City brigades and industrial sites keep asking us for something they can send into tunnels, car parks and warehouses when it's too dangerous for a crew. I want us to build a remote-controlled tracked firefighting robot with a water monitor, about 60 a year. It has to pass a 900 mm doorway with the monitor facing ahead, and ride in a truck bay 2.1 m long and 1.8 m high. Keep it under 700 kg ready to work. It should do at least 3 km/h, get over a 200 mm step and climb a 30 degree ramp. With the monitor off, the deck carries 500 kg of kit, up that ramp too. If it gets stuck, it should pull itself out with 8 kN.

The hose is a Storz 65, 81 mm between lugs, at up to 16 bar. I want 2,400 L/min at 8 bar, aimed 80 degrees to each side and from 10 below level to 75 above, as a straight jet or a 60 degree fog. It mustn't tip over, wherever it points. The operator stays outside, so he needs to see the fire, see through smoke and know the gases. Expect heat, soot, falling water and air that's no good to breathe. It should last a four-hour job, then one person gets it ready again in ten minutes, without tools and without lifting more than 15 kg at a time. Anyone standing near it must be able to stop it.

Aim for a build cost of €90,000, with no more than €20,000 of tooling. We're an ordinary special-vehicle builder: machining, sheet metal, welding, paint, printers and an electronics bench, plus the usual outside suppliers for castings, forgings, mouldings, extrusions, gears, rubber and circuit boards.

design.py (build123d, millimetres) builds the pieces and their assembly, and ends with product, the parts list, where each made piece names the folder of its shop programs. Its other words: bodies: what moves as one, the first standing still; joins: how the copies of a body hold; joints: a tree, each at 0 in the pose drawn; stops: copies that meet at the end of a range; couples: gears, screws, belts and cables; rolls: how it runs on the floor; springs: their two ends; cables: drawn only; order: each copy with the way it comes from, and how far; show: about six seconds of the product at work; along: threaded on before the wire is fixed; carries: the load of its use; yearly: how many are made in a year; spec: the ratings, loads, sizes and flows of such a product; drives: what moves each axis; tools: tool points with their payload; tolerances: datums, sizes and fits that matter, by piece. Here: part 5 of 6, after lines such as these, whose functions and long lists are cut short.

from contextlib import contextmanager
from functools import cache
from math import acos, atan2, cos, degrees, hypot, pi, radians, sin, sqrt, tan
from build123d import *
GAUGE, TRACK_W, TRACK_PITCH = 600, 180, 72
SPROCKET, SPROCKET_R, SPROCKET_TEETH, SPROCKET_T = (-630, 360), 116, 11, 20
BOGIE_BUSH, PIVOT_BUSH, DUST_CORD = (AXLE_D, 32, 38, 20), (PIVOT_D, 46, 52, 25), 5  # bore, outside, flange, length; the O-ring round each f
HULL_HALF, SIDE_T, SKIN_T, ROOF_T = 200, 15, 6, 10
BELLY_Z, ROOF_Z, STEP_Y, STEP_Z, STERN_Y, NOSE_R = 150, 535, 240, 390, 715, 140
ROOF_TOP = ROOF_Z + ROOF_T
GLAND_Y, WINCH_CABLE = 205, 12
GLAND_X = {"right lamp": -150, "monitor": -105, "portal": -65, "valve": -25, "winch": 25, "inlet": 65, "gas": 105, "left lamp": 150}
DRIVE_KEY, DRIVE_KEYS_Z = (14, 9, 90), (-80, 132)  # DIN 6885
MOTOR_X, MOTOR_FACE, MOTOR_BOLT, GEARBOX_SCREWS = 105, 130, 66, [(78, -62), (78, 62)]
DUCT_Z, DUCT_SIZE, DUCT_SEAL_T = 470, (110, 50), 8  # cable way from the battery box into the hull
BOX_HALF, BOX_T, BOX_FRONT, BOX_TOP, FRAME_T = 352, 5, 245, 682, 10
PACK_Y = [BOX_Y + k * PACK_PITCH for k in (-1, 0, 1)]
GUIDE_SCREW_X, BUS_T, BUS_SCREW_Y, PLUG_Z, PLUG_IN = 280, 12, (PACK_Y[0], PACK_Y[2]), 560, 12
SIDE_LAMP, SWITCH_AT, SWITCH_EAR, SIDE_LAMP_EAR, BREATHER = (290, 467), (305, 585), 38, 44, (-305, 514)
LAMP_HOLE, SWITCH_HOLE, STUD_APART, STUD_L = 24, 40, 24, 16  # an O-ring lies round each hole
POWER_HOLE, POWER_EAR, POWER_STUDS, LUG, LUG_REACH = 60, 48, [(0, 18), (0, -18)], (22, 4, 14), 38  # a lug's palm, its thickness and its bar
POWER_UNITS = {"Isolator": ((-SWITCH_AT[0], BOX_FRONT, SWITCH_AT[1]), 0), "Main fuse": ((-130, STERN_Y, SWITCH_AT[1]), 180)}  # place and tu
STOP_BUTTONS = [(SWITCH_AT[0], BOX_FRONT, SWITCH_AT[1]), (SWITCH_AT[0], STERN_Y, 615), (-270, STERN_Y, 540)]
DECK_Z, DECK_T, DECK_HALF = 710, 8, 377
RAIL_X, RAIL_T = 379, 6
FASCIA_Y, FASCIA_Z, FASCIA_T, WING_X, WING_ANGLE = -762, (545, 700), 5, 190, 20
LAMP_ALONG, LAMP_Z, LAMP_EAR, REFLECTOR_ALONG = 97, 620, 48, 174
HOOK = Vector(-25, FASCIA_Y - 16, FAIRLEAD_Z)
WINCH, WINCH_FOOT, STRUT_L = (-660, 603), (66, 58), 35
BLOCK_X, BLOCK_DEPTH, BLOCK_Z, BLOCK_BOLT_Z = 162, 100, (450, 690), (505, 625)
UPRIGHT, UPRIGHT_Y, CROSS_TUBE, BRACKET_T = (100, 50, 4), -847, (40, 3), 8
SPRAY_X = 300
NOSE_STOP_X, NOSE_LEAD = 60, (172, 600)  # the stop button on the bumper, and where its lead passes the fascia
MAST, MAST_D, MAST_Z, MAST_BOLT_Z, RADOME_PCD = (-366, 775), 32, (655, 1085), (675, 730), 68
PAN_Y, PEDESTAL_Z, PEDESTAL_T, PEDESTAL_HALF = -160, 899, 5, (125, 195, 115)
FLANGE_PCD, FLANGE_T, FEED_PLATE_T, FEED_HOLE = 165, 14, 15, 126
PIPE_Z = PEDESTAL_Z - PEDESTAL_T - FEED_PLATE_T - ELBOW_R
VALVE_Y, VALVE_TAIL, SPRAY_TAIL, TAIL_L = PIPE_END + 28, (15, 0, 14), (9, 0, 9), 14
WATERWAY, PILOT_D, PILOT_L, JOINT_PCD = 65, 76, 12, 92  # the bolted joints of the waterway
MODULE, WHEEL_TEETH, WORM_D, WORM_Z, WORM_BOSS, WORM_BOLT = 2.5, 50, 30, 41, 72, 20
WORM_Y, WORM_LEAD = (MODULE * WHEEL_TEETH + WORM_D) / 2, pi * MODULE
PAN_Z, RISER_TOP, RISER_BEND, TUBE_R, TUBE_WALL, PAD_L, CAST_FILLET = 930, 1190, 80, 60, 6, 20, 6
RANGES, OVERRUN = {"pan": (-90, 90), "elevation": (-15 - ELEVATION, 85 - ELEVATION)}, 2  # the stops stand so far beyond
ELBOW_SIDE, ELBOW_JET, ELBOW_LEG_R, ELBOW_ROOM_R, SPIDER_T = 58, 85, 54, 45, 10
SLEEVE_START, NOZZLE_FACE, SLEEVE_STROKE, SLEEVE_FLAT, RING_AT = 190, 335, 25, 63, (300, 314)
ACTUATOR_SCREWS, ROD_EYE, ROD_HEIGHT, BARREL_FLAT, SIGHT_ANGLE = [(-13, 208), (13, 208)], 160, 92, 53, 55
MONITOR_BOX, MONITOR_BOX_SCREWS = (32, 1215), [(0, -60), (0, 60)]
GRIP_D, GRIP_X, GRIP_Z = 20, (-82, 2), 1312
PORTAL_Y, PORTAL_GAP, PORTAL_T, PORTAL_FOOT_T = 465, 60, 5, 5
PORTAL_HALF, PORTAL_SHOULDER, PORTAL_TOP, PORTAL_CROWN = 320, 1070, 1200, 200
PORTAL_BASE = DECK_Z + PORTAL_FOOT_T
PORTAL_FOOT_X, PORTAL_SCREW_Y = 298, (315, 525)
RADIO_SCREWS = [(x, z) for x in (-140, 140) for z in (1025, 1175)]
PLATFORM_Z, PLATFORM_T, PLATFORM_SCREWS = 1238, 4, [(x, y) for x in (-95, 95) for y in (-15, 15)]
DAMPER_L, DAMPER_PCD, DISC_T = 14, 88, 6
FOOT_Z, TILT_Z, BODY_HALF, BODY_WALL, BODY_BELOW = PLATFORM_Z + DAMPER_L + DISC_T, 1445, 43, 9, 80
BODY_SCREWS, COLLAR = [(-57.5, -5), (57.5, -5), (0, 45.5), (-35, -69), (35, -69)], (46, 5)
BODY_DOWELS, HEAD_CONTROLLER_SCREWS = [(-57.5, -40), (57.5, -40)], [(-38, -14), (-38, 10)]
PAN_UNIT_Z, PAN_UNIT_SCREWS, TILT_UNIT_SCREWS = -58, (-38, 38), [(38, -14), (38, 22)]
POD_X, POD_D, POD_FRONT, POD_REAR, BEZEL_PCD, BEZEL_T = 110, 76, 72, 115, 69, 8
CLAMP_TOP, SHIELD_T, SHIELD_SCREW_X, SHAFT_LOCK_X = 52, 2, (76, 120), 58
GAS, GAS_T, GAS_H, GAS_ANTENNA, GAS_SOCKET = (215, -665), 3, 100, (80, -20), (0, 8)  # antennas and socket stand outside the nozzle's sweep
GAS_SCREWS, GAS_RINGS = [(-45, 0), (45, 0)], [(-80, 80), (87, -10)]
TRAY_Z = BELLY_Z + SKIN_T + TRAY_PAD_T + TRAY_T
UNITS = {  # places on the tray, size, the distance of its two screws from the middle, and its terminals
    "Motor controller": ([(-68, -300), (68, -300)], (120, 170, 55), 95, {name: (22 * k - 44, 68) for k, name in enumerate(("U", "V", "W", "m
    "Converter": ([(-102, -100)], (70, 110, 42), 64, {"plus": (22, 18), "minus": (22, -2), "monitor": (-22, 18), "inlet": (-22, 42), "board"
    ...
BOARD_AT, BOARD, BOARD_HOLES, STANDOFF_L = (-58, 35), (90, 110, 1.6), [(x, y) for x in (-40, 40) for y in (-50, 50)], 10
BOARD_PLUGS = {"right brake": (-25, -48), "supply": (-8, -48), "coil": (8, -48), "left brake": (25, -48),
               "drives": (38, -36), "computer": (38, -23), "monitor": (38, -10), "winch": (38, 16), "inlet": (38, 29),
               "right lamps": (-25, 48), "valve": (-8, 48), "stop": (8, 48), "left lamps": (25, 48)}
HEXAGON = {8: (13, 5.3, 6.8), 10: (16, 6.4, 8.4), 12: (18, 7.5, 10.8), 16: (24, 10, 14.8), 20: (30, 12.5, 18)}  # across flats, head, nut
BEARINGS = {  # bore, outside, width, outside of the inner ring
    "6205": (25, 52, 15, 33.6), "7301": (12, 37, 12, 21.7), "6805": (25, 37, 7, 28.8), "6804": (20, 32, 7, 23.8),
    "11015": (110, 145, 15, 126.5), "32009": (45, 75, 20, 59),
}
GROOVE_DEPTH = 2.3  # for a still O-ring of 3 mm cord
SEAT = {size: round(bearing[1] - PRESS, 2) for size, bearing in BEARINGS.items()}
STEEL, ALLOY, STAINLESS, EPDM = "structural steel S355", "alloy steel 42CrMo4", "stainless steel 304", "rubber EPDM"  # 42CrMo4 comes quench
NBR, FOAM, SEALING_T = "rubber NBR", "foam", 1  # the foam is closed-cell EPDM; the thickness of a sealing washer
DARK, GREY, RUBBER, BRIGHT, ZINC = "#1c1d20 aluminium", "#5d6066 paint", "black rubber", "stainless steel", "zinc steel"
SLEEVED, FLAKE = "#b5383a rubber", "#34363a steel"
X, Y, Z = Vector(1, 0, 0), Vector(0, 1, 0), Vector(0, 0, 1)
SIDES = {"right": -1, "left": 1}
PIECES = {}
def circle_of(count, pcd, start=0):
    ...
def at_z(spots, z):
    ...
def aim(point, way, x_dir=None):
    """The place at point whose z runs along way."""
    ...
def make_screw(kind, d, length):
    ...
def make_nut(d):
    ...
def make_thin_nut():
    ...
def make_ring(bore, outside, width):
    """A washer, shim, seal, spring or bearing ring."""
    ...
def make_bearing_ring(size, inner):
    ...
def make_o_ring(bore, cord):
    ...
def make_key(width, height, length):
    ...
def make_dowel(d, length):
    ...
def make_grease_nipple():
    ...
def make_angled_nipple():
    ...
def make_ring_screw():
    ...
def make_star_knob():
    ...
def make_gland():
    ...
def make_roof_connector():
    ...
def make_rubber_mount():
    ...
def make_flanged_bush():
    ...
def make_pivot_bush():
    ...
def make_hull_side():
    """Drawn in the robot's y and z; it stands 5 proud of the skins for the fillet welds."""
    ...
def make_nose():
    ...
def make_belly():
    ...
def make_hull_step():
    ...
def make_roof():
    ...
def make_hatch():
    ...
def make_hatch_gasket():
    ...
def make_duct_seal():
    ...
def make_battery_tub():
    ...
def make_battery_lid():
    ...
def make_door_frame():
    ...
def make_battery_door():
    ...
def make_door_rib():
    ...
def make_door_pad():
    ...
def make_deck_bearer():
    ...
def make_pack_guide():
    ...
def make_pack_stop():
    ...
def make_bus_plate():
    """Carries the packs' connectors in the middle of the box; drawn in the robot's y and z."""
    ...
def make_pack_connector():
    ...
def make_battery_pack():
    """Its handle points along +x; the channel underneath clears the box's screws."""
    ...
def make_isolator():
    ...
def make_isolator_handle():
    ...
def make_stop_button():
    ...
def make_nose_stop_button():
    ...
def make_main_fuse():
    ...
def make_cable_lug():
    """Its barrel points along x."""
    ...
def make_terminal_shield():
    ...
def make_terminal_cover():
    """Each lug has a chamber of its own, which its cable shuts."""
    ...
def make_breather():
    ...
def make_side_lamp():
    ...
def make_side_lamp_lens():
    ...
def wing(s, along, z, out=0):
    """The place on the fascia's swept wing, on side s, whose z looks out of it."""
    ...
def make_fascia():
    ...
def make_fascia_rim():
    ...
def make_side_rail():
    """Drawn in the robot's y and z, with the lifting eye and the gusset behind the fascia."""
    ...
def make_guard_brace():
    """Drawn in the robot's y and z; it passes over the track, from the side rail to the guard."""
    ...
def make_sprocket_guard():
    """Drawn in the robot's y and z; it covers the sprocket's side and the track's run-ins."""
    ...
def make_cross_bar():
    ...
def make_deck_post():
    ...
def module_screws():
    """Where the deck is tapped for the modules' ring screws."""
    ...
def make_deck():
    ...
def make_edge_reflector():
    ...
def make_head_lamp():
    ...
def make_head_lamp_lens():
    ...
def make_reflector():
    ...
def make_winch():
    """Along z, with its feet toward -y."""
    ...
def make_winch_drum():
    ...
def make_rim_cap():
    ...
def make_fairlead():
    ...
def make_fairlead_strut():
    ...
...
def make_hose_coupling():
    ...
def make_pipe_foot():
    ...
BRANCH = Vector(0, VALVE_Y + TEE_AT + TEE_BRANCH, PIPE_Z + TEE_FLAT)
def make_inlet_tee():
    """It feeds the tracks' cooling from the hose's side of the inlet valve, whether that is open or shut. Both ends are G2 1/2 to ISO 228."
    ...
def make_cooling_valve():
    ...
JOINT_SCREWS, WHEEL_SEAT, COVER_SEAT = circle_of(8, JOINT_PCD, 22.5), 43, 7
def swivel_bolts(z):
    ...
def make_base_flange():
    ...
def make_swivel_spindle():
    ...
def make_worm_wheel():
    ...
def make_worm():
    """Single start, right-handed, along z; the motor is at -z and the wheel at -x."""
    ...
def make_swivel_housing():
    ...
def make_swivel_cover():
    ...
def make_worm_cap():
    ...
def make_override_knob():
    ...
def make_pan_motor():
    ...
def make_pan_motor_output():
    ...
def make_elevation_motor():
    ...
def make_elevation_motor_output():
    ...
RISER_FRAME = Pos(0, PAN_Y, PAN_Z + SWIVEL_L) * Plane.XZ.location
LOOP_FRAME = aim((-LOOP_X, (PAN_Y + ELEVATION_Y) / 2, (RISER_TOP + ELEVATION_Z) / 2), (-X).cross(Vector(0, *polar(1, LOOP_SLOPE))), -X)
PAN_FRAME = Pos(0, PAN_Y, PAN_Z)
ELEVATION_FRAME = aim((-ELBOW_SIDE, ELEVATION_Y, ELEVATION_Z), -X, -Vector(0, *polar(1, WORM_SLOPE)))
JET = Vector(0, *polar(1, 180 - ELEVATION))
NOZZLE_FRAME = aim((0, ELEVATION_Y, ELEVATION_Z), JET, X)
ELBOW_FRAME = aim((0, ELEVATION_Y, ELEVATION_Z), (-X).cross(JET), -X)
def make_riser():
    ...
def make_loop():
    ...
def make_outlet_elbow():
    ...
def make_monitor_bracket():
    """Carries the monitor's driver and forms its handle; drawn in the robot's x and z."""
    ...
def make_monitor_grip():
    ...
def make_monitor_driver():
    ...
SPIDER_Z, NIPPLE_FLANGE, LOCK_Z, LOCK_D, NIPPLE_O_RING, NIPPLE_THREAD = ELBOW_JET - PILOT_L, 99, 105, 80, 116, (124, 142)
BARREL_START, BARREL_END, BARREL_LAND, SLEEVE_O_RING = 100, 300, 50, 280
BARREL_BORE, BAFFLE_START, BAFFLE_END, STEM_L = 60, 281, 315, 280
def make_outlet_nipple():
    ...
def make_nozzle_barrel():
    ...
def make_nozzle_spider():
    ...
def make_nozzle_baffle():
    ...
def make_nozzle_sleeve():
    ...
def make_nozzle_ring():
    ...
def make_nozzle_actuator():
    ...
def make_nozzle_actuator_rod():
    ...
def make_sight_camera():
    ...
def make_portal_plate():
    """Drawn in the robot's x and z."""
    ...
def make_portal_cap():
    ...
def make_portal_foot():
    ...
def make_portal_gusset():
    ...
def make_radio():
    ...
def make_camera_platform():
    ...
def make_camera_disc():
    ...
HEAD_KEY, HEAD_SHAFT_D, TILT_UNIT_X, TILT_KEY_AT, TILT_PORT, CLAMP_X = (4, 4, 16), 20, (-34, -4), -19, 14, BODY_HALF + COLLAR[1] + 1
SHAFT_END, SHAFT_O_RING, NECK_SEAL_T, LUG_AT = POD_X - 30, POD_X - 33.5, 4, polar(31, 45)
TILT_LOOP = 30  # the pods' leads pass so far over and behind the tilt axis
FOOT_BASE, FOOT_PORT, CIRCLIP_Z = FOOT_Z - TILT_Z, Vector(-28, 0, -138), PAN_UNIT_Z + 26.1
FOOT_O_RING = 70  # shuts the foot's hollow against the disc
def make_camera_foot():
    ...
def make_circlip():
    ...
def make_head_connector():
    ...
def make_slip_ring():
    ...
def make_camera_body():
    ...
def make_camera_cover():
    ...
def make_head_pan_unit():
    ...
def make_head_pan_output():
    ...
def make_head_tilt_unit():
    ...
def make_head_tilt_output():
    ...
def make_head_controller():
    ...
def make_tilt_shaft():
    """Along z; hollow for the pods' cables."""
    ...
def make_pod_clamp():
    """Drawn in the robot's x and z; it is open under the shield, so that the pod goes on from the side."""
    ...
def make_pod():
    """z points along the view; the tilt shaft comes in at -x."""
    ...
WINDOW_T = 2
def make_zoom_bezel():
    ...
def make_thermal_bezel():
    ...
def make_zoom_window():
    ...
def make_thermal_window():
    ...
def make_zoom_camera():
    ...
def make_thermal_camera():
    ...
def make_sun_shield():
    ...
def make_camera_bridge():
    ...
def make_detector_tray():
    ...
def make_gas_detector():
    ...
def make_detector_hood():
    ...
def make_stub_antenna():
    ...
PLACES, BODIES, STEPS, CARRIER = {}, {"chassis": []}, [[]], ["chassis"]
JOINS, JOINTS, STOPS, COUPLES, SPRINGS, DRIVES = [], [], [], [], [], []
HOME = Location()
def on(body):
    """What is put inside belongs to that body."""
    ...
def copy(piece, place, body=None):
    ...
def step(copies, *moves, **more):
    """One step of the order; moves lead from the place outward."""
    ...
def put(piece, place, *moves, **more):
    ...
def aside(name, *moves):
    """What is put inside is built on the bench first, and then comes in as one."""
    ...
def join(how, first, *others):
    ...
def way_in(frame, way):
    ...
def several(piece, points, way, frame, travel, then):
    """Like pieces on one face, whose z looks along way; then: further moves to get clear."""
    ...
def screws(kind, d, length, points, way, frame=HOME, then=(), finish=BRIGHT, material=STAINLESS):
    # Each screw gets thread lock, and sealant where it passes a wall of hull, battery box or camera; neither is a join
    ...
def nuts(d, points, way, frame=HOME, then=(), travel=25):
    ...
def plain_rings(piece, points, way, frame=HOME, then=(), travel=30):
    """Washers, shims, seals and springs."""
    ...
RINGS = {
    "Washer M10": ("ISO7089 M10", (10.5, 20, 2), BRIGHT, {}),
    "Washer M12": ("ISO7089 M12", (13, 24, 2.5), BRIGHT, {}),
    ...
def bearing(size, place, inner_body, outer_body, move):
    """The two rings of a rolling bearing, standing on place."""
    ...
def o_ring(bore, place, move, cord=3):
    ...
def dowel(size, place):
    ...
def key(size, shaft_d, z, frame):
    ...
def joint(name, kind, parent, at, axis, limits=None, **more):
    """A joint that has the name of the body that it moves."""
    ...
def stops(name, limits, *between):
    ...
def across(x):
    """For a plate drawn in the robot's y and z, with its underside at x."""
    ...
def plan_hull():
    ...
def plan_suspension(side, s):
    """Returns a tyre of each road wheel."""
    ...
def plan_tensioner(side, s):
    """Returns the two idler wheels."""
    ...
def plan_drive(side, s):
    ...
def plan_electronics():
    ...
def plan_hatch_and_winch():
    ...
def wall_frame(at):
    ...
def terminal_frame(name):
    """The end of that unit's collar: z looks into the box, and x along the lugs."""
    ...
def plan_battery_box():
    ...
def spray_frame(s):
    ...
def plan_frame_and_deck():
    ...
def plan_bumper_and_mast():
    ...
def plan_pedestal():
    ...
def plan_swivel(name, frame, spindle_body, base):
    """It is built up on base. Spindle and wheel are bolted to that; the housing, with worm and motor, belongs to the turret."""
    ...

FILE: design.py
def plan_nozzle():
    frame = NOZZLE_FRAME
    with on("elevation"):
        with aside("stem", JET * 50):
            PIECES["Nozzle stem"] = {"bought": f"ROD M12x{STEM_L}", "finish": BRIGHT, "material": STAINLESS}
            put("Nozzle stem", frame * Pos(0, 0, BAFFLE_END + 12), JET * 30)
            put("Nozzle spider", frame * Pos(0, 0, SPIDER_Z - SPIDER_T), -JET * 30)
            nuts(12, [Z * (SPIDER_Z - SPIDER_T)], -Z, frame)
            nuts(12, [Z * SPIDER_Z], Z, frame, travel=STEM_L)
            nuts(12, [Z * (BAFFLE_START - HEXAGON[12][2])], Z, frame, travel=70)
        with aside("nipple", JET * STEM_L):
            put("Outlet nipple", frame, JET * 30)
            o_ring(71, frame * Pos(0, 0, ELBOW_JET - PILOT_L / 2), -JET * 15)
            o_ring(71, frame * Pos(0, 0, NIPPLE_O_RING), JET * 35)
        screws("Cap", 6, 20, at_z(JOINT_SCREWS, NIPPLE_FLANGE - 6), Z, frame)
        barrel = put("Nozzle barrel", frame, JET * STEM_L)
        o_ring(94.5, frame * Pos(0, 0, SLEEVE_O_RING), JET * 60)
        screws("Set", 6, 12, [(0, 0.07 - LOCK_D / 2 - 12, LOCK_Z)], -Y, frame)
        put("Nozzle baffle", frame, JET * 60)
        PIECES["Dome nut M12"] = {"bought": "DIN1587 M12", "finish": BRIGHT, "material": STAINLESS}
        put("Dome nut M12", frame * Pos(0, 0, BAFFLE_END), JET * 30)
    with on("sleeve"):
        with aside("sleeve unit", JET * 160):
            sleeve = put("Nozzle sleeve", frame, JET * 30)
            join("press", sleeve, put("Nozzle ring", frame, -JET * 130))
        parts = [copy("Nozzle actuator", frame), copy("Nozzle actuator rod", frame, "elevation")]
        step(parts, way_in(frame, Y) * 40)
        sight = frame * Rot(0, 0, SIGHT_ANGLE)
        put("Sight camera", sight, way_in(sight, Y) * 30)
        for place in (frame, sight):
            screws("Cap", 5, 12, [(x, SLEEVE_FLAT + 5, z) for x, z in ACTUATOR_SCREWS], Y, place)
    with on("elevation"):
        screws("Cap", 6, 55, [(0, ROD_HEIGHT + 7, ROD_EYE)], Y, frame)
    joint("sleeve", "slide", "elevation", (frame * Pos(0, 0, SLEEVE_START)).position, JET, (0, SLEEVE_STROKE))
    stops("sleeve", [0], sleeve, barrel)
    stops("sleeve", [SLEEVE_STROKE], *parts)
    DRIVES.append({"joint": "sleeve", "by": parts[::-1], "rated": 500, "peak": 750, "speed": 5})


def plan_monitor():
    joint("turret", "hinge", "chassis", PAN_FRAME.position, Z, RANGES["pan"])
    joint("elevation", "hinge", "turret", NOZZLE_FRAME.position, -X, RANGES["elevation"])
    with aside("monitor", Z * 60):
        flange = put("Base flange", PAN_FRAME, Z * 30)
        screws("Hex", 12, 50, at_z(circle_of(8, FLANGE_PCD, 22.5), PEDESTAL_Z + FLANGE_T - PAN_Z), Z, PAN_FRAME)
        with on("turret"):
            plan_swivel("pan", PAN_FRAME, "chassis", flange)
            with aside("waterway", Z * 30):
                riser = put("Riser", RISER_FRAME, Z * 30)
                back = aim((0, PAN_Y + TUBE_R + SKIN_T, 0), -Y, X)
                bracket = put("Monitor bracket", back, Y * 30)
                join("weld", riser, bracket, put("Loop", LOOP_FRAME, -X * 30))  # TIG, dressed flush
                join("weld", bracket, put("Monitor grip", aim((0, back.position.Y - SKIN_T / 2, GRIP_Z), X), Z * 30))
                driver = aim((MONITOR_BOX[0], back.position.Y, MONITOR_BOX[1]), Y, -X)
                put("Monitor driver", driver, Y * 30)
                screws("Cap", 5, 10, at_z(MONITOR_BOX_SCREWS, 4), Z, driver)
            screws("Cap", 6, 75, swivel_bolts(COVER_SEAT), -Z, PAN_FRAME)
            with aside("outlet", X * 16, -Y * 250):
                with on("elevation"):
                    elbow = put("Outlet elbow", ELBOW_FRAME, X * 40)
                plan_swivel("elevation", ELEVATION_FRAME, "elevation", elbow)
            screws("Cap", 6, 75, swivel_bolts(COVER_SEAT)[:-1], -Z, ELEVATION_FRAME)
            plan_nozzle()


HEAD = Pos(0, PORTAL_Y, TILT_Z)


def plan_pod(s, camera):
    out, frame = X * s, HEAD * aim((s * POD_X, 0, 0), -Y, X * s)
    front = frame * Pos(0, 0, POD_FRONT)
    plain_rings("Shim", [out * BODY_HALF], out, HEAD, travel=45)  # on sealant; the seal runs on it
    put("Pod clamp", HEAD * aim((0, 0, 0), -Y * s, out), out * 40)
    screws("Set", 5, 10, [(s * SHAFT_LOCK_X, 0, -18.5)], -Z, HEAD)
    o_ring(17, HEAD * aim(out * SHAFT_O_RING, out), out * 15, cord=2)
    put("Pod", frame, out * 70)  # it goes on empty: the lead is drawn out at its front, and plugged into the camera there
    for way in (Z, -Z):
        screws("Set", 5, 10, [out * POD_X + way * (POD_D / 2 + 8)], way, HEAD)
    put(f"{camera} camera", front, -Y * 120)
    put(f"{camera} window", front, -Y * 20)
    plain_rings("Window gasket", [Z * WINDOW_T], Z, front)
    put(f"{camera} bezel", front, -Y * 20)
    screws("Button", 3, 12, at_z(circle_of(4, BEZEL_PCD), BEZEL_T - 2), Z, front)
    put("Sun shield", HEAD * aim((0, 0, 0), Z, out), Z * 70)
    screws("Button", 4, 10, [(s * SHIELD_SCREW_X[1], 0, CLAMP_TOP + SHIELD_T)], Z, HEAD)


def plan_head():
    with on("camera pan"):
        body = put("Camera body", HEAD, Z * 30)
        pan = [copy("Head pan unit", HEAD), copy("Head pan output", HEAD * Pos(0, 0, PAN_UNIT_Z + 14), "chassis")]
        step(pan, X * 80)
        screws("Countersunk", 4, 30, [(0, y, -BODY_BELOW) for y in PAN_UNIT_SCREWS], -Z, HEAD)
    # The foot stands on the anvil while its bearings are pressed on by their inner rings. Then the body is pressed over them,
    # with a split plate in the gap above the foot's shoulder, which backs seal and outer rings: no force passes the balls.
    with aside("camera foot", -Z * 70):
        foot = put("Camera foot", HEAD, Z * 30)
        with on("camera pan"):
            neck_seal, = plain_rings("Neck seal", [Z * -BODY_BELOW], Z, HEAD, travel=60)
        pan_rings = [bearing("6805", HEAD * Pos(0, 0, NECK_SEAL_T + k * BEARINGS["6805"][2] - BODY_BELOW), "chassis", "camera pan", Z * 60) for k in (0, 1)]
        key(HEAD_KEY, HEAD_SHAFT_D, PAN_UNIT_Z + 14, HEAD)
        join("glue", foot, put("Slip ring", HEAD * Pos(0, 0, -BODY_BELOW - 38), -Z * 110))  # its rotor turns with the head
        plain_rings("Sealing washer M12", [FOOT_PORT], -X, HEAD)
        several("Head connector", [FOOT_PORT - X * SEALING_T], -X, HEAD, 25, ())
    join("press", body, neck_seal, *[rings[1] for rings in pan_rings])
    join("press", foot, *[rings[0] for rings in pan_rings])
    join("snap", put("Circlip", HEAD * Pos(0, 0, CIRCLIP_Z), Z * 12, X * 80), foot)
    with on("camera pan"):
        shaft_frame = HEAD * aim((0, 0, 0), X, Z)
        tilt = [copy("Head tilt unit", HEAD), copy("Head tilt output", shaft_frame * Pos(0, 0, TILT_KEY_AT), "camera tilt")]
        step(tilt, X * 90)
        put("Head controller", HEAD, X * 90)
        screws("Countersunk", 4, 16, [(-BODY_HALF, y, z) for y, z in TILT_UNIT_SCREWS + HEAD_CONTROLLER_SCREWS], -X, HEAD)
        with aside("tilt shaft", X * 130), on("camera tilt"):
            shaft = put("Tilt shaft", shaft_frame, X * 30)
            key(HEAD_KEY, HEAD_SHAFT_D, TILT_KEY_AT, shaft_frame)
            join("press", shaft, *plain_rings("Grommet", [(4.5 - HEAD_SHAFT_D / 2, 0, TILT_PORT)], -X, shaft_frame, travel=15))
        cover = put("Camera cover", HEAD * across(BODY_HALF - BODY_WALL), X * 55)  # on liquid gasket, like the bezels
        for y, z in BODY_DOWELS:
            join("press", dowel((4, 16), HEAD * aim((BODY_HALF, y, z), X)), body, cover)
        screws("Countersunk", 3, 16, [(BODY_HALF, y, z) for y, z in BODY_SCREWS], X, HEAD)
        for s, seat in ((-1, body), (1, cover)):
            inner, outer = bearing("6804", HEAD * aim((s * BODY_HALF, 0, 0), X * -s), "camera tilt", "camera pan", X * s * 50)
            join("press", shaft, inner)
            join("press", seat, outer, *plain_rings("Tilt seal", [X * s * (BODY_HALF + 1)], X * s, HEAD, travel=45))
    with on("camera tilt"):
        plan_pod(-1, "Zoom")
        plan_pod(1, "Thermal")
        put("Camera bridge", HEAD, Z * 30)
        screws("Button", 4, 12, [(s * SHIELD_SCREW_X[0], 0, CLAMP_TOP + 2 * SHIELD_T) for s in (-1, 1)], Z, HEAD)
    joint("camera pan", "hinge", "chassis", HEAD.position - Z * BODY_BELOW, Z)
    joint("camera tilt", "hinge", "camera pan", HEAD.position, -X, (-90, 90))
    # There are no brakes: the actuators' worms lock themselves
    DRIVES.append({"joint": "camera pan", "by": pan[::-1], "rated": 3, "peak": 6, "speed": 40, "brake": True})
    DRIVES.append({"joint": "camera tilt", "by": tilt, "rated": 3, "peak": 6, "speed": 20, "brake": True})


def plan_portal():
    axis, front, back = Pos(0, PORTAL_Y), PORTAL_Y - PORTAL_GAP / 2, PORTAL_Y + PORTAL_GAP / 2
    with aside("portal", Z * 200):
        cap = put("Portal cap", axis, Z * 30)
        plates = [put("Portal plate", aim((0, y, 0), -Y, X), Y * s * 30) for s, y in ((-1, front), (1, back + PORTAL_T))]
        join("weld", cap, *plates)
        for s in (-1, 1):
            foot = put("Portal foot", Pos(s * PORTAL_FOOT_X, 0, DECK_Z), -Z * 30)
            join("weld", foot, cap, *plates)
            join("weld", put("Portal gusset", across(s * PORTAL_FOOT_X), Z * 30), foot, plates[0])
        put("Radio", Pos(0, back + PORTAL_T), Y * 30)
        screws("Button", 6, 14, [(x, back, z) for x, z in RADIO_SCREWS], -Y)
    several("Ring screw", at_z(module_screws()["portal"], PORTAL_BASE), Z, HOME, 20, ())
    with aside("camera head", Z * 50):
        plan_head()
        o_ring(FOOT_O_RING, axis * Pos(0, 0, FOOT_Z + GROOVE_DEPTH / 2), -Z * 15)
        put("Camera disc", axis * Pos(0, 0, FOOT_Z - DISC_T), -Z * 30)
        step([copy("Rubber mount", axis * Pos(*p, PLATFORM_Z)) for p in circle_of(4, DAMPER_PCD, 45)], -Z * 30)
        put("Camera platform", axis, -Z * 50)
        screws("Button", 6, 10, at_z(circle_of(4, DAMPER_PCD, 45), PLATFORM_Z - PLATFORM_T), -Z, axis)
    screws("Cap", 5, 10, at_z(PLATFORM_SCREWS, PORTAL_TOP + PLATFORM_T), Z, axis)


def plan_gas_detector():
    frame = Pos(*GAS, DECK_Z)
    with aside("detector", Z * 60):
        put("Detector tray", frame, Z * 30)
        put("Gas detector", frame * Pos(0, 0, GAS_T), Z * 60)
        screws("Countersunk", 3, 10, at_z(GAS_SCREWS, 0), -Z, frame)
    several("Ring screw", at_z(GAS_RINGS, GAS_T), Z, frame, 20, ())
    top = frame * Pos(0, 0, GAS_T + GAS_H)
    with aside("hood", Z * 80):
        put("Detector hood", top, Z * 30)
        spots = [(s * GAS_ANTENNA[0], GAS_ANTENNA[1]) for s in (-1, 1)]
        several("Stub antenna", at_z(spots, GAS_T), Z, top, 30, ())
        nuts(8, at_z(spots, 0), -Z, top)
    screws("Button", 4, 10, at_z(GAS_SCREWS, GAS_T), Z, top)


def plan():
    plan_hull()
    tracks = {side: copy("Track", across(s * GAUGE / 2)) for side, s in SIDES.items()}
    wheels = {side: plan_suspension(side, s) for side, s in SIDES.items()}
    plan_electronics()
    for side, s in SIDES.items():
        sprocket = plan_drive(side, s)
        wheels[side].update(plan_tensioner(side, s))
        step([tracks[side]], in_place="wound")  # an endless track, worked on sideways with the idler drawn forward
        COUPLES.extend({"follows": name, "drive": f"{side} track", "between": [rim, sprocket], "belt": tracks[side]} for name, rim in wheels[side].items())
    plan_battery_box()
    plan_hatch_and_winch()  # once the battery's leads are landed on the tray
    plan_frame_and_deck()
    plan_bumper_and_mast()
    plan_pedestal()
    plan_portal()
    plan_gas_detector()


plan()

# ================================================================ wiring
# 60 V bus, 190 A rated and 340 A peak: each connector puts a left and a right pack in series, and the three pairs lie in parallel.
#   Plus runs through main fuse, isolator and contactor to both motor controllers (75 A each, 144 A peak), and through a fuse of its
#   own to the winch (20 A, 40 A peak). The converter (11 A) is fed ahead of the contactor. All return to the minus bar.
#   The small fuses reset themselves, and the main fuse is changed from outside. Its lugs and the isolator's lie under screwed covers.
# 24 V, 24 A, from the converter's four outputs: monitor 12 A, inlet valve 2 A, control board 6 A, computer with portal 4 A.
# Track motors: three phases and an encoder cable from their controllers, which take orders over CAN from the control board.
# Control board: switches the contactor's coil, both brakes, the lamps and the cooling valve.
# Stop buttons: all four lie in series, the nose's by way of the left head lamp's roof connector. One channel is in the supply of coil and brakes, so that tracks and winch lose power and their
#   brakes fall. The other drops the stop relay, which lies in the monitor's and the inlet valve's outputs: the monitor stands and
#   the valve springs shut. Control board, computer, radio, cameras, lamps and cooling stay on, and the board reports the stop.
# CAN, at 125 kbit/s so that it may branch: the board has a socket each for drives, computer, monitor, inlet valve and winch.
# Winch: one sheathed cable with two cores of 6 mm2 and a CAN pair. Inlet valve: 24 V and CAN meet in its roof connector.
# Monitor: 24 V, CAN and video meet in its roof connector. One cable takes them to its driver, and from there one each goes to pan
#   motor, elevation motor, actuator and camera. The absolute encoders follow the knobs without power.
# Portal: one cable with 24 V and Ethernet to the radio, on to the camera's foot, and through the slip ring to the head's controller.
# Gas detector: one cable with 24 V and Ethernet from the computer. The cable of a 24 V unit holds both of its leads.
CABLES, BUS_CABLE, PHASE_CABLE, WINCH_LEAD = [], 13, 9.5, 5  # 50, 25 and 6 mm2, in silicone
PLUS, MINUS, PHASE, SIGNAL = "#c8141f rubber", RUBBER, "#e0701c rubber", "#6c7076 rubber"


def cable(d, finish, *route, hanging=False):
    """A cable along corners, which are rounded to 3.5 diameters or hang freely; a name says which body carries the next ones."""
    bodies, corners, body = [], [], "chassis"
    for item in route:
        if isinstance(item, str):
            body = item
        else:
            bodies.append(body)
            corners.append(Vector(item))
    runs = [b - a for a, b in zip(corners, corners[1:])]
    bends = [0, *(tan(radians(a.get_angle(b)) / 2) + 1e-6 for a, b in zip(runs, runs[1:])), 0]
    through = [(bodies[0], corners[0], runs[0])]
    for k in range(1, len(runs)):
        radius = min([runs[j].length / (bends[j] + bends[j + 1]) for j in (k - 1, k)] + [1000 if hanging else 3.5 * d])
        for run, sense in ((runs[k - 1], -1), (runs[k], 1)):
            through.append((bodies[k], corners[k] + run.normalized() * (sense * radius * bends[k]), run))
    through.append((bodies[-1], corners[-1], runs[-1]))
    through = [p for p, following in zip(through, through[1:]) if (following[1] - p[1]).length > 1] + through[-1:]
    CABLES.append({"d": d, "finish": finish, "through": [[b, [round(v, 1) for v in p], [round(v, 3) for v in way.normalized()]] for b, p, way in through]})


def stud(unit, name, copy_number=0):
    """The top of a terminal of a unit on the tray."""
    spots, size, ear, studs = UNITS[unit]
    return Vector(*spots[copy_number], TRAY_Z + size[2]) + Vector(studs[name])


def button_studs(at):
    """The ends of the upper and the lower terminal of a stop button."""
    return [(wall_frame(at) * Pos(*p, -STUD_L)).position for p in circle_of(2, STUD_APART, 45)]


def lug_ends(name):
    """The mouths of the upper and the lower lug of the isolator or the main fuse."""
    return sorted(((terminal_frame(name) * Pos(x + LUG_REACH, y, LUG[2] / 2)).position for x, y in POWER_STUDS), key=lambda p: -p.Z)


def plug(name):
    return Vector(*BOARD_AT, TRAY_Z + STANDOFF_L + BOARD[2]) + Vector(BOARD_PLUGS[name])


def rising(start, z):
    """The first two corners of a cable that leaves start straight up."""
    return start, (start.X, start.Y, z)


def bridge(d, finish, start, end, z):
    cable(d, finish, *rising(start, z), *reversed(rising(end, z)))


def to_roof(d, finish, start, z, name, beside=(0, 0), top=ROOF_TOP - 9):
    """A lead from start, at height z to its place under a fitting in the roof."""
    cable(d, finish, *rising(start, z), *[Vector(GLAND_X[name], GLAND_Y, level) + Vector(beside) for level in (z, top)])


def through_roof(d, finish, start, z, name, top, *route, hanging=False):
    """One cable from start to its connector in the roof, and one from the plug up to top and on along route."""
    to_roof(min(d, 7), RUBBER, start, z, name)
    cable(d, finish, *[(GLAND_X[name], GLAND_Y, level) for level in (ROOF_TOP + 25, top)], *route, hanging=hanging)


def wire_battery_box():
    lane, x = BOX_FRONT + STUD_L, -14  # the lane lies between the front wall and the packs
    plus_z, minus_z = PLUG_Z + 9, PLUG_Z - 9
    for finish, z in ((PLUS, plus_z), (MINUS, minus_z)):
        for a, b in zip(PACK_Y, PACK_Y[1:]):
            cable(BUS_CABLE, finish, (x, a + 25, z), (x, b - 25, z))

    def from_duct(x, z):
        return (x, STEP_Y - 70, z), (x, lane, z)

    (isolator, fuse), (stop, rear_stop, right_stop), aisle = map(lug_ends, POWER_UNITS), map(button_studs, STOP_BUTTONS), 22  # the aisle lies beside the bus plate
    cable(BUS_CABLE, PLUS, (aisle, PACK_Y[2] + 20, fuse[1].Z), (aisle, fuse[1].Y, fuse[1].Z), fuse[1])
    cable(BUS_CABLE, PLUS, fuse[0], (aisle, fuse[0].Y, fuse[0].Z), (aisle, isolator[0].Y, isolator[0].Z), isolator[0])
    cable(BUS_CABLE, PLUS, *rising(stud("Contactor", "in"), DUCT_Z + 8), *from_duct(-8, DUCT_Z + 8), (-110, lane, DUCT_Z + 18), isolator[1] + X * 70, isolator[1])
    cable(BUS_CABLE, MINUS, *rising(stud("Minus bar", "battery"), DUCT_Z - 40), (x + 22, STEP_Y - 40, DUCT_Z - 40), (x + 30, lane + 12, DUCT_Z + 30), (x + 34, PACK_Y[0] - 15, PLUG_Z - 18))
    cable(4, SIGNAL, *rising(plug("stop"), 420), *from_duct(26, DUCT_Z + 6), (150, lane, stop[1].Z), stop[1])
    cable(4, SIGNAL, *rising(stud("Stop relay", "coil"), 445), *from_duct(34, DUCT_Z + 8), (150, lane, stop[0].Z), stop[0])
    cable(6, SIGNAL, stop[0], *[(x, y, SWITCH_AT[1] + 4) for x, y in ((200, lane), (aisle, lane), (aisle, rear_stop[0].Y), (200, rear_stop[0].Y))], rear_stop[0])
    cable(6, SIGNAL, rear_stop[0], *[(x, rear_stop[0].Y, z) for x, z in ((200, 640), (-190, 640), (-215, 575))], right_stop[0])
    for side, s in SIDES.items():
        cable(5, RUBBER, *rising(plug(f"{side} lamps"), 400), *from_duct(s * 36, DUCT_Z - 8), (s * (SIDE_LAMP[0] - 12), lane, SIDE_LAMP[1]), (s * (SIDE_LAMP[0] + 3), BOX_FRONT, SIDE_LAMP[1]))


def wire_hull():
    bridge(4, PLUS, stud("Contactor", "in"), stud("Converter fuse", "in"), 256)
    bridge(4, PLUS, stud("Converter fuse", "out"), stud("Converter", "plus"), 236)
    bridge(4, MINUS, stud("Minus bar", "others"), stud("Converter", "minus"), 226)
    bridge(WINCH_LEAD, PLUS, stud("Contactor", "out"), stud("Winch fuse", "in"), 260)
    bridge(5, RUBBER, stud("Converter", "board"), plug("supply"), 232)
    bridge(5, RUBBER, stud("Converter", "computer"), stud("Computer", "supply"), 260)
    bridge(4, SIGNAL, plug("computer"), stud("Computer", "board"), 232)
    bridge(7, RUBBER, stud("Converter", "monitor"), stud("Stop relay", "monitor in"), 262)
    bridge(5, RUBBER, stud("Converter", "inlet"), stud("Stop relay", "inlet in"), 236)
    to_roof(4, SIGNAL, plug("monitor"), 345, "monitor", (6, 0))
    to_roof(4, SIGNAL, stud("Computer", "monitor"), 290, "monitor", (0, 6))
    to_roof(4, SIGNAL, plug("inlet"), 280, "inlet", (6, 0))
    bridge(4, RUBBER, plug("coil"), stud("Contactor", "in") + Vector(-20, 6, -10), 285)
    tail, top, lane = SPROCKET[0] + MOTOR_FACE + MOTOR_L, SPROCKET[1] + 83, -165
    for n, (side, s) in enumerate(SIDES.items()):
        cable(BUS_CABLE, PLUS, stud("Contactor", "out"), stud("Motor controller", "plus", n))
        minus = stud("Motor controller", "minus", n)
        cable(BUS_CABLE, MINUS, stud("Minus bar", "drives"), minus + Y * 45 - Z * 6, minus)
        for k, phase in enumerate("UVW"):
            x = s * MOTOR_X + 20 * (k - 1)
            cable(PHASE_CABLE, PHASE, *rising(stud("Motor controller", phase, n), 262), (x, lane, 262), (x, lane, top), (x, tail - 5, top))
        back, encoder = Vector(s * 68, minus.Y + 17, TRAY_Z + 20), Vector(s * (MOTOR_X - 29), tail + BRAKE_L + 13, SPROCKET[1])
        cable(4, SIGNAL, back, back + Y * 16, (s * 56, back.Y + 16, SPROCKET[1]), encoder)
        cable(4, SIGNAL, *rising(plug("drives"), 250), (s * 4, -40, 250), (s * 4, -190, 250), (s * 18, -190, back.Z), (s * 18, back.Y, back.Z))
        bridge(4, RUBBER, plug(f"{side} brake"), Vector(s * MOTOR_X, tail + BRAKE_L / 2, SPROCKET[1] + 62), 470)


def wire_deck():
    for side, s in SIDES.items():
        lamp = wing(s, LAMP_ALONG, LAMP_Z)
        through_roof(6, RUBBER, plug(f"{side} lamps"), 360, f"{side} lamp", LAMP_Z, (s * 150, -550, LAMP_Z), (lamp * Pos(0, 0, -130)).position, (lamp * Pos(0, 0, -55)).position)
        outlet = BRANCH + Vector(s * (VALVE_TAIL[0] + TAIL_L), *VALVE_TAIL[1:])
        inlet = (spray_frame(s) * Pos(SPRAY_TAIL)).position + Y * TAIL_L
        cable(10, RUBBER, outlet, (s * 85, outlet.Y, outlet.Z), (s * 85, 460, 760), (s * 85, 260, 735), (s * 255, 185, 735), (s * 275, 165, 650), (s * SPRAY_X, -30, 650),
              inlet + Y * 35, inlet)
    to_roof(4, SIGNAL, plug("stop"), 390, "left lamp", (0, -6))
    to_roof(4, SIGNAL, stud("Stop relay", "coil"), 395, "left lamp", (0, 6))
    (x, z), start = NOSE_LEAD, GLAND_X["left lamp"] + 6
    button = Vector(NOSE_STOP_X, UPRIGHT_Y + UPRIGHT[1] / 2 - 20, BLOCK_Z[1] - CROSS_TUBE[0] / 2 - 28)
    cable(5, SIGNAL, (start, GLAND_Y, ROOF_TOP + 25), (start, GLAND_Y, z), (x, GLAND_Y - 60, z), (x, FASCIA_Y - 33, z), (button.X + 30, FASCIA_Y - 33, z),
          (button.X, button.Y, z), button)
    x, sheath = GLAND_X["winch"], 420  # the sheath ends at this height in the hull
    to_roof(WINCH_LEAD, MINUS, stud("Minus bar", "others"), 340, "winch", (-2.7, 1.5), sheath)
    to_roof(WINCH_LEAD, PLUS, stud("Winch fuse", "out"), 350, "winch", (2.7, 1.5), sheath)
    to_roof(4, SIGNAL, plug("winch"), 370, "winch", (0, -3), sheath)
    cable(WINCH_CABLE, RUBBER, (x, GLAND_Y, sheath), (x, GLAND_Y, 615), (-120, -500, WINCH[1]), (-120, WINCH[0] + 40, WINCH[1]))
    cable(6, "#8a8d92 rubber", (HOOK.X, WINCH[0] - 24, WINCH[1] + 24), HOOK + Y * 40, "hook", HOOK + Y * 14, HOOK - Y * 9)
    socket = Vector(*GAS, DECK_Z + GAS_T + GAS_H + 55) + Vector(GAS_SOCKET)
    through_roof(8, SLEEVED, stud("Computer", "gas"), 300, "gas", 650, (265, -420, 650), (285, -420, 780), socket + Vector(100, 60, -28), socket + Vector(60, 0, 30),
                 socket + Z * 30, socket)
    for s in (-1, 1):  # the detector's antenna leads
        x, y, z = GAS[0] + s * GAS_ANTENNA[0], GAS[1] + GAS_ANTENNA[1], DECK_Z + GAS_T + GAS_H
        cable(3, RUBBER, (x, y, z - 10), (x, y, z - 35), (GAS[0] + s * 66, y, z - 35))
    cable(3, "#eeeeee rubber", (GAS[0] + 100, GAS[1] + 107, 745), (420, -620, 755), (425, -590, 680), (RAIL_X + RAIL_T, -572, 680), hanging=True)
    through_roof(9, SLEEVED, plug("valve"), 380, "valve", 620, (-205, 200, 650), (-215, 200, 770), (-310, 240, 890), (-200, 380, 790), BRANCH + Vector(-110, 0, 45),
                 BRANCH + Vector(-14, 0, 45), hanging=True)
    actuator = Vector(40, VALVE_Y + 30, PIPE_Z + 110)
    through_roof(7, RUBBER, stud("Stop relay", "inlet"), 310, "inlet", 620, (115, 185, 660), (115, 190, DECK_Z + 10), (115, actuator.Y, DECK_Z + 10), actuator + X * 75, actuator)


def wire_monitor():
    x, y, z = MONITOR_BOX[0], PAN_Y + TUBE_R + SKIN_T + 24, MONITOR_BOX[1]
    through_roof(11, SLEEVED, stud("Stop relay", "monitor"), 320, "monitor", 640, (-285, 178, 640), (-285, 178, 750), (-225, 60, 718), (-105, -10, 750), (-115, 65, 810),
                 (-220, 90, 820), (-170, 80, 1030), "turret", (x + 24, y + 50, 1050), (x + 24, y, z - 95), (x + 24, y, z - 52), hanging=True)
    tail = (PAN_FRAME * Pos(-WORM_BOSS - 112, WORM_Y, WORM_Z)).position
    cable(8, SLEEVED, "turret", (x - 24, y, z - 52), (x - 24, y, z - 100), (-110, 0, 1060), (-170, 10, 915), tail + Vector(-70, 50, -20), tail - X * 45, tail, hanging=True)

    def over_riser(k):
        """Out of the driver's side, through the bracket's handle and over the riser."""
        lane = Vector(-29 - 7 * k, 0, 1288 - 8 * k)
        return "turret", (x - 36, y + 14, z + 44 - 9 * k), lane + Y * (y + 14), lane + Y * (PAN_Y + 30), lane + Vector(-25, PAN_Y - 50, -20)

    motor = ELEVATION_FRAME * Pos(-WORM_BOSS - 112, WORM_Y, WORM_Z)
    cable(7, SLEEVED, *over_riser(0), (motor * Pos(-40, 0, 0)).position, motor.position, hanging=True)
    actuator, sight = NOZZLE_FRAME * Pos(-42, 120, 260), NOZZLE_FRAME * Rot(0, 0, SIGHT_ANGLE) * Pos(0, SLEEVE_FLAT + 27, 220)
    # Both leads to the sleeve have slack for the lowest elevation with the sleeve run out
    cable(7, SLEEVED, *over_riser(1), (-165, -350, 1235), "sleeve", (actuator * Pos(-155, -40, 40)).position, (actuator * Pos(-40, 0, 0)).position,
          actuator.position, hanging=True)
    cable(7, SLEEVED, *over_riser(2), (-195, -365, 1225), (-165, -400, 1085), "sleeve", (sight * Pos(0, 8, -70)).position, sight.position, hanging=True)


def wire_portal():
    radio = Vector(0, PORTAL_Y + PORTAL_GAP / 2 + PORTAL_T + 30, 1012)
    through_roof(11, SLEEVED, stud("Computer", "portal"), 330, "portal", 640, (-150, 190, 700), (-160, 190, 800), (-60, 380, 860), radio + Vector(-20, 0, -120),
                 radio - X * 20, hanging=True)
    port = HEAD.position + FOOT_PORT
    cable(11, SLEEVED, radio + X * 20, radio + Vector(20, 0, -70), (-60, 550, 822), (-215, 560, 830), (-190, 555, 1100), (-175, 530, 1255), port - X * 75, port - X * 24, hanging=True)
    x, y = MAST[0], MAST[1] + 10.2
    cable(5, RUBBER, radio - X * 150, radio + Vector(-150, 0, -60), (-150, 620, DECK_Z + 8), (-290, y - 30, DECK_Z + 8), (-310, y, MAST_Z[0] - 35), (x, y, MAST_Z[0] - 35), (x, y, MAST_Z[1] + 5))

    def head(x, y, z):
        return HEAD.position + Vector(x, y, z)

    ring_z, neck_z = -BODY_BELOW - 10, PAN_UNIT_Z + 34
    cable(4, RUBBER, port + X * 11, head(0, 0, FOOT_PORT.Z), head(0, 0, ring_z - 28))
    cable(2, RUBBER, "camera pan", head(0, 0, ring_z), head(0, 0, neck_z + 6), head(0, -28, neck_z + 6))
    for s in (-1, 1):  # the pods' leads lie in a loose loop round the shaft, which winds up and unwinds as it tilts
        lane = TILT_PORT + 1.5 * s
        cable(2, SIGNAL, "camera pan", head(lane, -34, 20), head(lane, -34, TILT_LOOP), head(lane, TILT_LOOP, TILT_LOOP), "camera tilt", head(lane, TILT_LOOP, -24),
              head(lane, 0, -24), head(lane, 0, 0), head(s * (POD_X - 20), 0, 0))
    cable(2, RUBBER, "camera pan", head(22, -28, neck_z + 4), head(22, -18, neck_z + 4), head(22, -18, PAN_UNIT_Z + 27))
    cable(2, RUBBER, "camera pan", head(6, -28, 14), head(6, -18, 14), head(TILT_UNIT_X[1], -18, 14))


for wire in (wire_battery_box, wire_hull, wire_deck, wire_monitor, wire_portal):
    wire()


def copies(piece, shape):
    return [place * shape for place in PLACES[piece]]


if __name__ == "__main__":
    assembly = Compound(children=[
        *copies("Thin nut", make_thin_nut()),  # Thin nut
        *copies("Grease nipple", make_grease_nipple()),  # Grease nipple
        *copies("Angled nipple", make_angled_nipple()),  # Angled nipple
        *copies("Ring screw", make_ring_screw()),  # Ring screw
        *copies("Star knob", make_star_knob()),  # Star knob
        *copies("Gland", make_gland()),  # Gland
        *copies("Roof connector", make_roof_connector()),  # Roof connector

        *copies("Rubber mount", make_rubber_mount()),  # Rubber mount
        *copies("Flanged bush", make_flanged_bush()),  # Flanged bush
        *copies("Pivot bush", make_pivot_bush()),  # Pivot bush
        *copies("Hull side", make_hull_side()),  # Hull side
        *copies("Nose", make_nose()),  # Nose
        *copies("Belly", make_belly()),  # Belly
        *copies("Hull step", make_hull_step()),  # Hull step
        *copies("Roof", make_roof()),  # Roof
        *copies("Hatch", make_hatch()),  # Hatch
        *copies("Hatch gasket", make_hatch_gasket()),  # Hatch gasket
        *copies("Duct seal", make_duct_seal()),  # Duct seal
        *copies("Battery tub", make_battery_tub()),  # Battery tub
        *copies("Battery lid", make_battery_lid()),  # Battery lid
        *copies("Door frame", make_door_frame()),  # Door frame
        *copies("Battery door", make_battery_door()),  # Battery door
        *copies("Door rib", make_door_rib()),  # Door rib
        *copies("Door pad", make_door_pad()),  # Door pad
        *copies("Deck bearer", make_deck_bearer()),  # Deck bearer
        *copies("Pack guide", make_pack_guide()),  # Pack guide
        *copies("Pack stop", make_pack_stop()),  # Pack stop
        *copies("Bus plate", make_bus_plate()),  # Bus plate
        *copies("Pack connector", make_pack_connector()),  # Pack connector
        *copies("Battery pack", make_battery_pack()),  # Battery pack
        *copies("Isolator", make_isolator()),  # Isolator
        *copies("Isolator handle", make_isolator_handle()),  # Isolator handle
        *copies("Stop button", make_stop_button()),  # Stop button
        *copies("Nose stop button", make_nose_stop_button()),  # Nose stop button
        *copies("Main fuse", make_main_fuse()),  # Main fuse
        *copies("Cable lug", make_cable_lug()),  # Cable lug
        *copies("Terminal shield", make_terminal_shield()),  # Terminal shield
        *copies("Terminal cover", make_terminal_cover()),  # Terminal cover
        *copies("Breather", make_breather()),  # Breather
        *copies("Side lamp", make_side_lamp()),  # Side lamp
        *copies("Side lamp lens", make_side_lamp_lens()),  # Side lamp lens
        *copies("Fascia", make_fascia()),  # Fascia
        *copies("Fascia rim", make_fascia_rim()),  # Fascia rim
        *copies("Side rail", make_side_rail()),  # Side rail
        *copies("Guard brace", make_guard_brace()),  # Guard brace
        *copies("Sprocket guard", make_sprocket_guard()),  # Sprocket guard
        *copies("Cross bar", make_cross_bar()),  # Cross bar
        *copies("Deck post", make_deck_post()),  # Deck post
        *copies("Deck", make_deck()),  # Deck
        *copies("Edge reflector", make_edge_reflector()),  # Edge reflector
        *copies("Head lamp", make_head_lamp()),  # Head lamp
        *copies("Head lamp lens", make_head_lamp_lens()),  # Head lamp lens
        *copies("Reflector", make_reflector()),  # Reflector
        *copies("Winch", make_winch()),  # Winch
        *copies("Winch drum", make_winch_drum()),  # Winch drum
        *copies("Rim cap", make_rim_cap()),  # Rim cap
        *copies("Fairlead", make_fairlead()),  # Fairlead
        *copies("Fairlead strut", make_fairlead_strut()),  # Fairlead strut
        *copies("Winch hook", make_winch_hook()),  # Winch hook
        *copies("Spray head", make_spray_head()),  # Spray head
        *copies("Bumper upright", make_bumper_upright()),  # Bumper upright
        *copies("Bumper top tube", make_bumper_top_tube()),  # Bumper top tube
        *copies("Bumper low tube", make_bumper_low_tube()),  # Bumper low tube
        *copies("Bumper bracket", make_bumper_bracket()),  # Bumper bracket
        *copies("Bumper block", make_bumper_block()),  # Bumper block
        *copies("Mast bracket", make_mast_bracket()),  # Mast bracket
        *copies("Mast tube", make_mast_tube()),  # Mast tube
        *copies("Mast bush", make_mast_bush()),  # Mast bush
        *copies("Mast plate", make_mast_plate()),  # Mast plate
        *copies("Radome", make_radome()),  # Radome
        *copies("Track", make_track()),  # Track
        *copies("Sprocket", make_sprocket()),  # Sprocket
        *copies("Sprocket hub", make_sprocket_hub()),  # Sprocket hub
        *copies("Seal sleeve", make_seal_sleeve()),  # Seal sleeve
        *copies("Hub cap", make_hub_cap()),  # Hub cap
        *copies("Drive shaft", make_drive_shaft()),  # Drive shaft
        *copies("Bearing housing", make_bearing_housing()),  # Bearing housing
        *copies("Cone spacer", make_cone_spacer()),  # Cone spacer
        *copies("Gearbox case", make_gearbox_case()),  # Gearbox case
        *copies("Gearbox output", make_gearbox_output()),  # Gearbox output
        *copies("Gearbox input", make_gearbox_input()),  # Gearbox input
        *copies("Motor stator", make_motor_stator()),  # Motor stator
        *copies("Motor rotor", make_motor_rotor()),  # Motor rotor
        *copies("Motor brake", make_motor_brake()),  # Motor brake
        *copies("Motor encoder", make_motor_encoder()),  # Motor encoder
        *copies("Front arm", make_front_arm()),  # Front arm
        *copies("Rear arm", make_rear_arm()),  # Rear arm
        *copies("Pivot block", make_pivot_block()),  # Pivot block
        *copies("Pivot pin", make_pivot_pin()),  # Pivot pin
        *copies("Spring post", make_spring_post()),  # Spring post
        *copies("Arm stop", make_arm_stop()),  # Arm stop
        *copies("Bogie stop", make_bogie_stop()),  # Bogie stop
        *copies("Bogie pin", make_bogie_pin()),  # Bogie pin
        *copies("Pin sleeve", make_pin_sleeve()),  # Pin sleeve
        *copies("Pivot sleeve", make_pivot_sleeve()),  # Pivot sleeve
        *copies("Bogie plate", make_bogie_plate()),  # Bogie plate
        *copies("Tie plate", make_tie_plate()),  # Tie plate
        *copies("Wheel hub", make_wheel_hub()),  # Wheel hub
        *copies("Disc circlip", make_disc_circlip()),  # Disc circlip
        *copies("Wheel disc", make_wheel_disc()),  # Wheel disc
        *copies("Idler disc", make_idler_disc()),  # Idler disc
        *copies("Tyre", make_tyre()),  # Tyre
        *copies("Wheel axle", make_wheel_axle()),  # Wheel axle
        *copies("Axle washer", make_axle_washer()),  # Axle washer
        *copies("Axle spacer", make_axle_spacer()),  # Axle spacer
        *copies("Idler axle", make_idler_axle()),  # Idler axle
        *copies("Idler fork", make_idler_fork()),  # Idler fork
        *copies("Fork stub", make_fork_stub()),  # Fork stub
        *copies("Fork foot", make_fork_foot()),  # Fork foot
        *copies("Tension lug", make_tension_lug()),  # Tension lug
        *copies("Track skid", make_track_skid()),  # Track skid
        *copies("Slide block", make_slide_block()),  # Slide block
        *copies("Tension plunger", make_tension_plunger()),  # Tension plunger
        *copies("Keeper pin", make_keeper_pin()),  # Keeper pin
        *copies("Tray", make_tray()),  # Tray
        *copies("Thermal pad", make_thermal_pad()),  # Thermal pad
        *copies("Motor controller", make_motor_controller()),  # Motor controller
        *copies("Converter", make_converter()),  # Converter
        *copies("Stop relay", make_stop_relay()),  # Stop relay
        *copies("Contactor", make_contactor()),  # Contactor
        *copies("Minus bar", make_minus_bar()),  # Minus bar
        *copies("Converter fuse", make_converter_fuse()),  # Converter fuse
        *copies("Winch fuse", make_winch_fuse()),  # Winch fuse
        *copies("Computer", make_computer()),  # Computer
        *copies("Control board", make_control_board()),  # Control board
        *copies("Board spacer", make_board_spacer()),  # Board spacer
        *copies("Pedestal", make_pedestal()),  # Pedestal
        *copies("Pedestal base", make_pedestal_base()),  # Pedestal base
        *copies("Pedestal gusset", make_pedestal_gusset()),  # Pedestal gusset
        *copies("Pedestal handle", make_pedestal_handle()),  # Pedestal handle
        *copies("Feed plate", make_feed_plate()),  # Feed plate
        *copies("Flange gasket", make_flange_gasket()),  # Flange gasket
        *copies("Feed elbow", make_feed_elbow()),  # Feed elbow
        *copies("Feed pipe", make_feed_pipe()),  # Feed pipe
        *copies("Hose nipple", make_hose_nipple()),  # Hose nipple
        *copies("Inlet valve", make_inlet_valve()),  # Inlet valve
        *copies("Inlet valve ball", make_inlet_valve_ball()),  # Inlet valve ball
        *copies("Hose coupling", make_hose_coupling()),  # Hose coupling
        *copies("Pipe foot", make_pipe_foot()),  # Pipe foot
        *copies("Inlet tee", make_inlet_tee()),  # Inlet tee
        *copies("Cooling valve", make_cooling_valve()),  # Cooling valve
        *copies("Base flange", make_base_flange()),  # Base flange
        *copies("Swivel spindle", make_swivel_spindle()),  # Swivel spindle
        *copies("Worm wheel", make_worm_wheel()),  # Worm wheel
        *copies("Worm", make_worm()),  # Worm
        *copies("Swivel housing", make_swivel_housing()),  # Swivel housing
        *copies("Swivel cover", make_swivel_cover()),  # Swivel cover
        *copies("Worm cap", make_worm_cap()),  # Worm cap
        *copies("Override knob", make_override_knob()),  # Override knob
        *copies("Pan motor", make_pan_motor()),  # Pan motor
        *copies("Pan motor output", make_pan_motor_output()),  # Pan motor output
        *copies("Elevation motor", make_elevation_motor()),  # Elevation motor
        *copies("Elevation motor output", make_elevation_motor_output()),  # Elevation motor output
        *copies("Riser", make_riser()),  # Riser
        *copies("Loop", make_loop()),  # Loop
        *copies("Outlet elbow", make_outlet_elbow()),  # Outlet elbow
        *copies("Monitor bracket", make_monitor_bracket()),  # Monitor bracket
        *copies("Monitor grip", make_monitor_grip()),  # Monitor grip
        *copies("Monitor driver", make_monitor_driver()),  # Monitor driver
        *copies("Outlet nipple", make_outlet_nipple()),  # Outlet nipple
        *copies("Nozzle barrel", make_nozzle_barrel()),  # Nozzle barrel
        *copies("Nozzle spider", make_nozzle_spider()),  # Nozzle spider
        *copies("Nozzle baffle", make_nozzle_baffle()),  # Nozzle baffle
        *copies("Nozzle sleeve", make_nozzle_sleeve()),  # Nozzle sleeve
        *copies("Nozzle ring", make_nozzle_ring()),  # Nozzle ring
        *copies("Nozzle actuator", make_nozzle_actuator()),  # Nozzle actuator
        *copies("Nozzle actuator rod", make_nozzle_actuator_rod()),  # Nozzle actuator rod
        *copies("Sight camera", make_sight_camera()),  # Sight camera
        *copies("Portal plate", make_portal_plate()),  # Portal plate
        *copies("Portal cap", make_portal_cap()),  # Portal cap
        *copies("Portal foot", make_portal_foot()),  # Portal foot
        *copies("Portal gusset", make_portal_gusset()),  # Portal gusset
        *copies("Radio", make_radio()),  # Radio
        *copies("Camera platform", make_camera_platform()),  # Camera platform
        *copies("Camera disc", make_camera_disc()),  # Camera disc
        *copies("Camera foot", make_camera_foot()),  # Camera foot
        *copies("Circlip", make_circlip()),  # Circlip
        *copies("Head connector", make_head_connector()),  # Head connector
        *copies("Slip ring", make_slip_ring()),  # Slip ring
        *copies("Camera body", make_camera_body()),  # Camera body
        *copies("Camera cover", make_camera_cover()),  # Camera cover
        *copies("Head pan unit", make_head_pan_unit()),  # Head pan unit
        *copies("Head pan output", make_head_pan_output()),  # Head pan output
        *copies("Head tilt unit", make_head_tilt_unit()),  # Head tilt unit
        *copies("Head tilt output", make_head_tilt_output()),  # Head tilt output
        *copies("Head controller", make_head_controller()),  # Head controller
        *copies("Tilt shaft", make_tilt_shaft()),  # Tilt shaft
        *copies("Pod clamp", make_pod_clamp()),  # Pod clamp
        *copies("Pod", make_pod()),  # Pod
        *copies("Zoom bezel", make_zoom_bezel()),  # Zoom bezel
        *copies("Thermal bezel", make_thermal_bezel()),  # Thermal bezel
        *copies("Zoom window", make_zoom_window()),  # Zoom window
        *copies("Thermal window", make_thermal_window()),  # Thermal window
        *copies("Zoom camera", make_zoom_camera()),  # Zoom camera
        *copies("Thermal camera", make_thermal_camera()),  # Thermal camera
        *copies("Sun shield", make_sun_shield()),  # Sun shield
        *copies("Camera bridge", make_camera_bridge()),  # Camera bridge
        *copies("Detector tray", make_detector_tray()),  # Detector tray
        *copies("Gas detector", make_gas_detector()),  # Gas detector
        *copies("Detector hood", make_detector_hood()),  # Detector hood
        *copies("Stub antenna", make_stub_antenna()),  # Stub antenna
        *copies("Cap screw M8x25", make_screw("Cap", 8, 25)),  # Cap screw M8x25
        *copies("Washer M20", make_ring(*RINGS["Washer M20"][1])),  # Washer M20
        *copies("Nut M20", make_nut(20)),  # Nut M20
        *copies("Bearing 6205 inner ring", make_bearing_ring("6205", inner=True)),  # Bearing 6205 inner ring
        *copies("Bearing 6205 outer ring", make_bearing_ring("6205", inner=False)),  # Bearing 6205 outer ring
        *copies("Arm spring", make_ring(*RINGS["Arm spring"][1])),  # Arm spring
        *copies("O-ring 52x5", make_o_ring(PIVOT_BUSH[2], DUST_CORD)),  # O-ring 52x5
        *copies("O-ring 38x5", make_o_ring(BOGIE_BUSH[2], DUST_CORD)),  # O-ring 38x5
        *copies("Hex screw M12x25", make_screw("Hex", 12, 25)),  # Hex screw M12x25
        *copies("Cap screw M8x16", make_screw("Cap", 8, 16)),  # Cap screw M8x16
        *copies("Set screw M16x25", make_screw("Set", 16, 25)),  # Set screw M16x25
        *copies("Cap screw M5x10", make_screw("Cap", 5, 10)),  # Cap screw M5x10
        *copies("Cap screw M3x6", make_screw("Cap", 3, 6)),  # Cap screw M3x6
        *copies("Countersunk screw M6x16", make_screw("Countersunk", 6, 16)),  # Countersunk screw M6x16
        *copies("Cap screw M10x30", make_screw("Cap", 10, 30)),  # Cap screw M10x30
        *copies("Button screw M10x30", make_screw("Button", 10, 30)),  # Button screw M10x30
        *copies("O-ring 95x3", make_o_ring(95, 3)),  # O-ring 95x3
        *copies("Bearing 32009 inner ring", make_bearing_ring("32009", inner=True)),  # Bearing 32009 inner ring
        *copies("Bearing 32009 outer ring", make_bearing_ring("32009", inner=False)),  # Bearing 32009 outer ring
        *copies("Cone shim", make_ring(*RINGS["Cone shim"][1])),  # Cone shim
        *copies("Shaft seal", make_ring(*RINGS["Shaft seal"][1])),  # Shaft seal
        *copies("Key 14x9x90", make_key(*DRIVE_KEY)),  # Key 14x9x90
        *copies("Cap screw M10x45", make_screw("Cap", 10, 45)),  # Cap screw M10x45
        *copies("Countersunk screw M10x30", make_screw("Countersunk", 10, 30)),  # Countersunk screw M10x30
        *copies("Hex screw M16x120", make_screw("Hex", 16, 120)),  # Hex screw M16x120
        *copies("Recoil spring", make_ring(*RINGS["Recoil spring"][1])),  # Recoil spring
        *copies("Set screw M6x12", make_screw("Set", 6, 12)),  # Set screw M6x12
        *copies("Hex screw M12x35", make_screw("Hex", 12, 35)),  # Hex screw M12x35
        *copies("Sealing washer M6", make_ring(*RINGS["Sealing washer M6"][1])),  # Sealing washer M6
        *copies("Button screw M6x16", make_screw("Button", 6, 16)),  # Button screw M6x16
        *copies("Button screw M4x12", make_screw("Button", 4, 12)),  # Button screw M4x12
        *copies("Cap screw M5x16", make_screw("Cap", 5, 16)),  # Cap screw M5x16
        *copies("Countersunk screw M5x16", make_screw("Countersunk", 5, 16)),  # Countersunk screw M5x16
        *copies("O-ring 44x3", make_o_ring(44, 3)),  # O-ring 44x3
        *copies("O-ring 64x3", make_o_ring(64, 3)),  # O-ring 64x3
        *copies("Washer M10", make_ring(*RINGS["Washer M10"][1])),  # Washer M10
        *copies("Nut M10", make_nut(10)),  # Nut M10
        *copies("Button screw M5x16", make_screw("Button", 5, 16)),  # Button screw M5x16
        *copies("O-ring 28x3", make_o_ring(28, 3)),  # O-ring 28x3
        *copies("Button screw M8x20", make_screw("Button", 8, 20)),  # Button screw M8x20
        *copies("Sealing washer M8", make_ring(*RINGS["Sealing washer M8"][1])),  # Sealing washer M8
        *copies("Cap screw M8x60", make_screw("Cap", 8, 60)),  # Cap screw M8x60
        *copies("Countersunk screw M8x45", make_screw("Countersunk", 8, 45)),  # Countersunk screw M8x45
        *copies("Button screw M10x25", make_screw("Button", 10, 25)),  # Button screw M10x25
        *copies("Washer M12", make_ring(*RINGS["Washer M12"][1])),  # Washer M12
        *copies("Cap screw M12x90", make_screw("Cap", 12, 90)),  # Cap screw M12x90
        *copies("Nut M12", make_nut(12)),  # Nut M12
        *copies("Hex screw M12x20", make_screw("Hex", 12, 20)),  # Hex screw M12x20
        *copies("Hex screw M8x16", make_screw("Hex", 8, 16)),  # Hex screw M8x16
        *copies("Cap screw M4x12", make_screw("Cap", 4, 12)),  # Cap screw M4x12
        *copies("Button screw M8x55", make_screw("Button", 8, 55)),  # Button screw M8x55
        *copies("Nut M8", make_nut(8)),  # Nut M8
        *copies("Hex screw M12x50", make_screw("Hex", 12, 50)),  # Hex screw M12x50
        *copies("Bearing 11015 inner ring", make_bearing_ring("11015", inner=True)),  # Bearing 11015 inner ring
        *copies("Bearing 11015 outer ring", make_bearing_ring("11015", inner=False)),  # Bearing 11015 outer ring
        *copies("O-ring 70x3", make_o_ring(70, 3)),  # O-ring 70x3
        *copies("O-ring 71x3", make_o_ring(71, 3)),  # O-ring 71x3
        *copies("Dowel 8x70", make_dowel(8, 70)),  # Dowel 8x70
        *copies("Cap screw M6x55", make_screw("Cap", 6, 55)),  # Cap screw M6x55
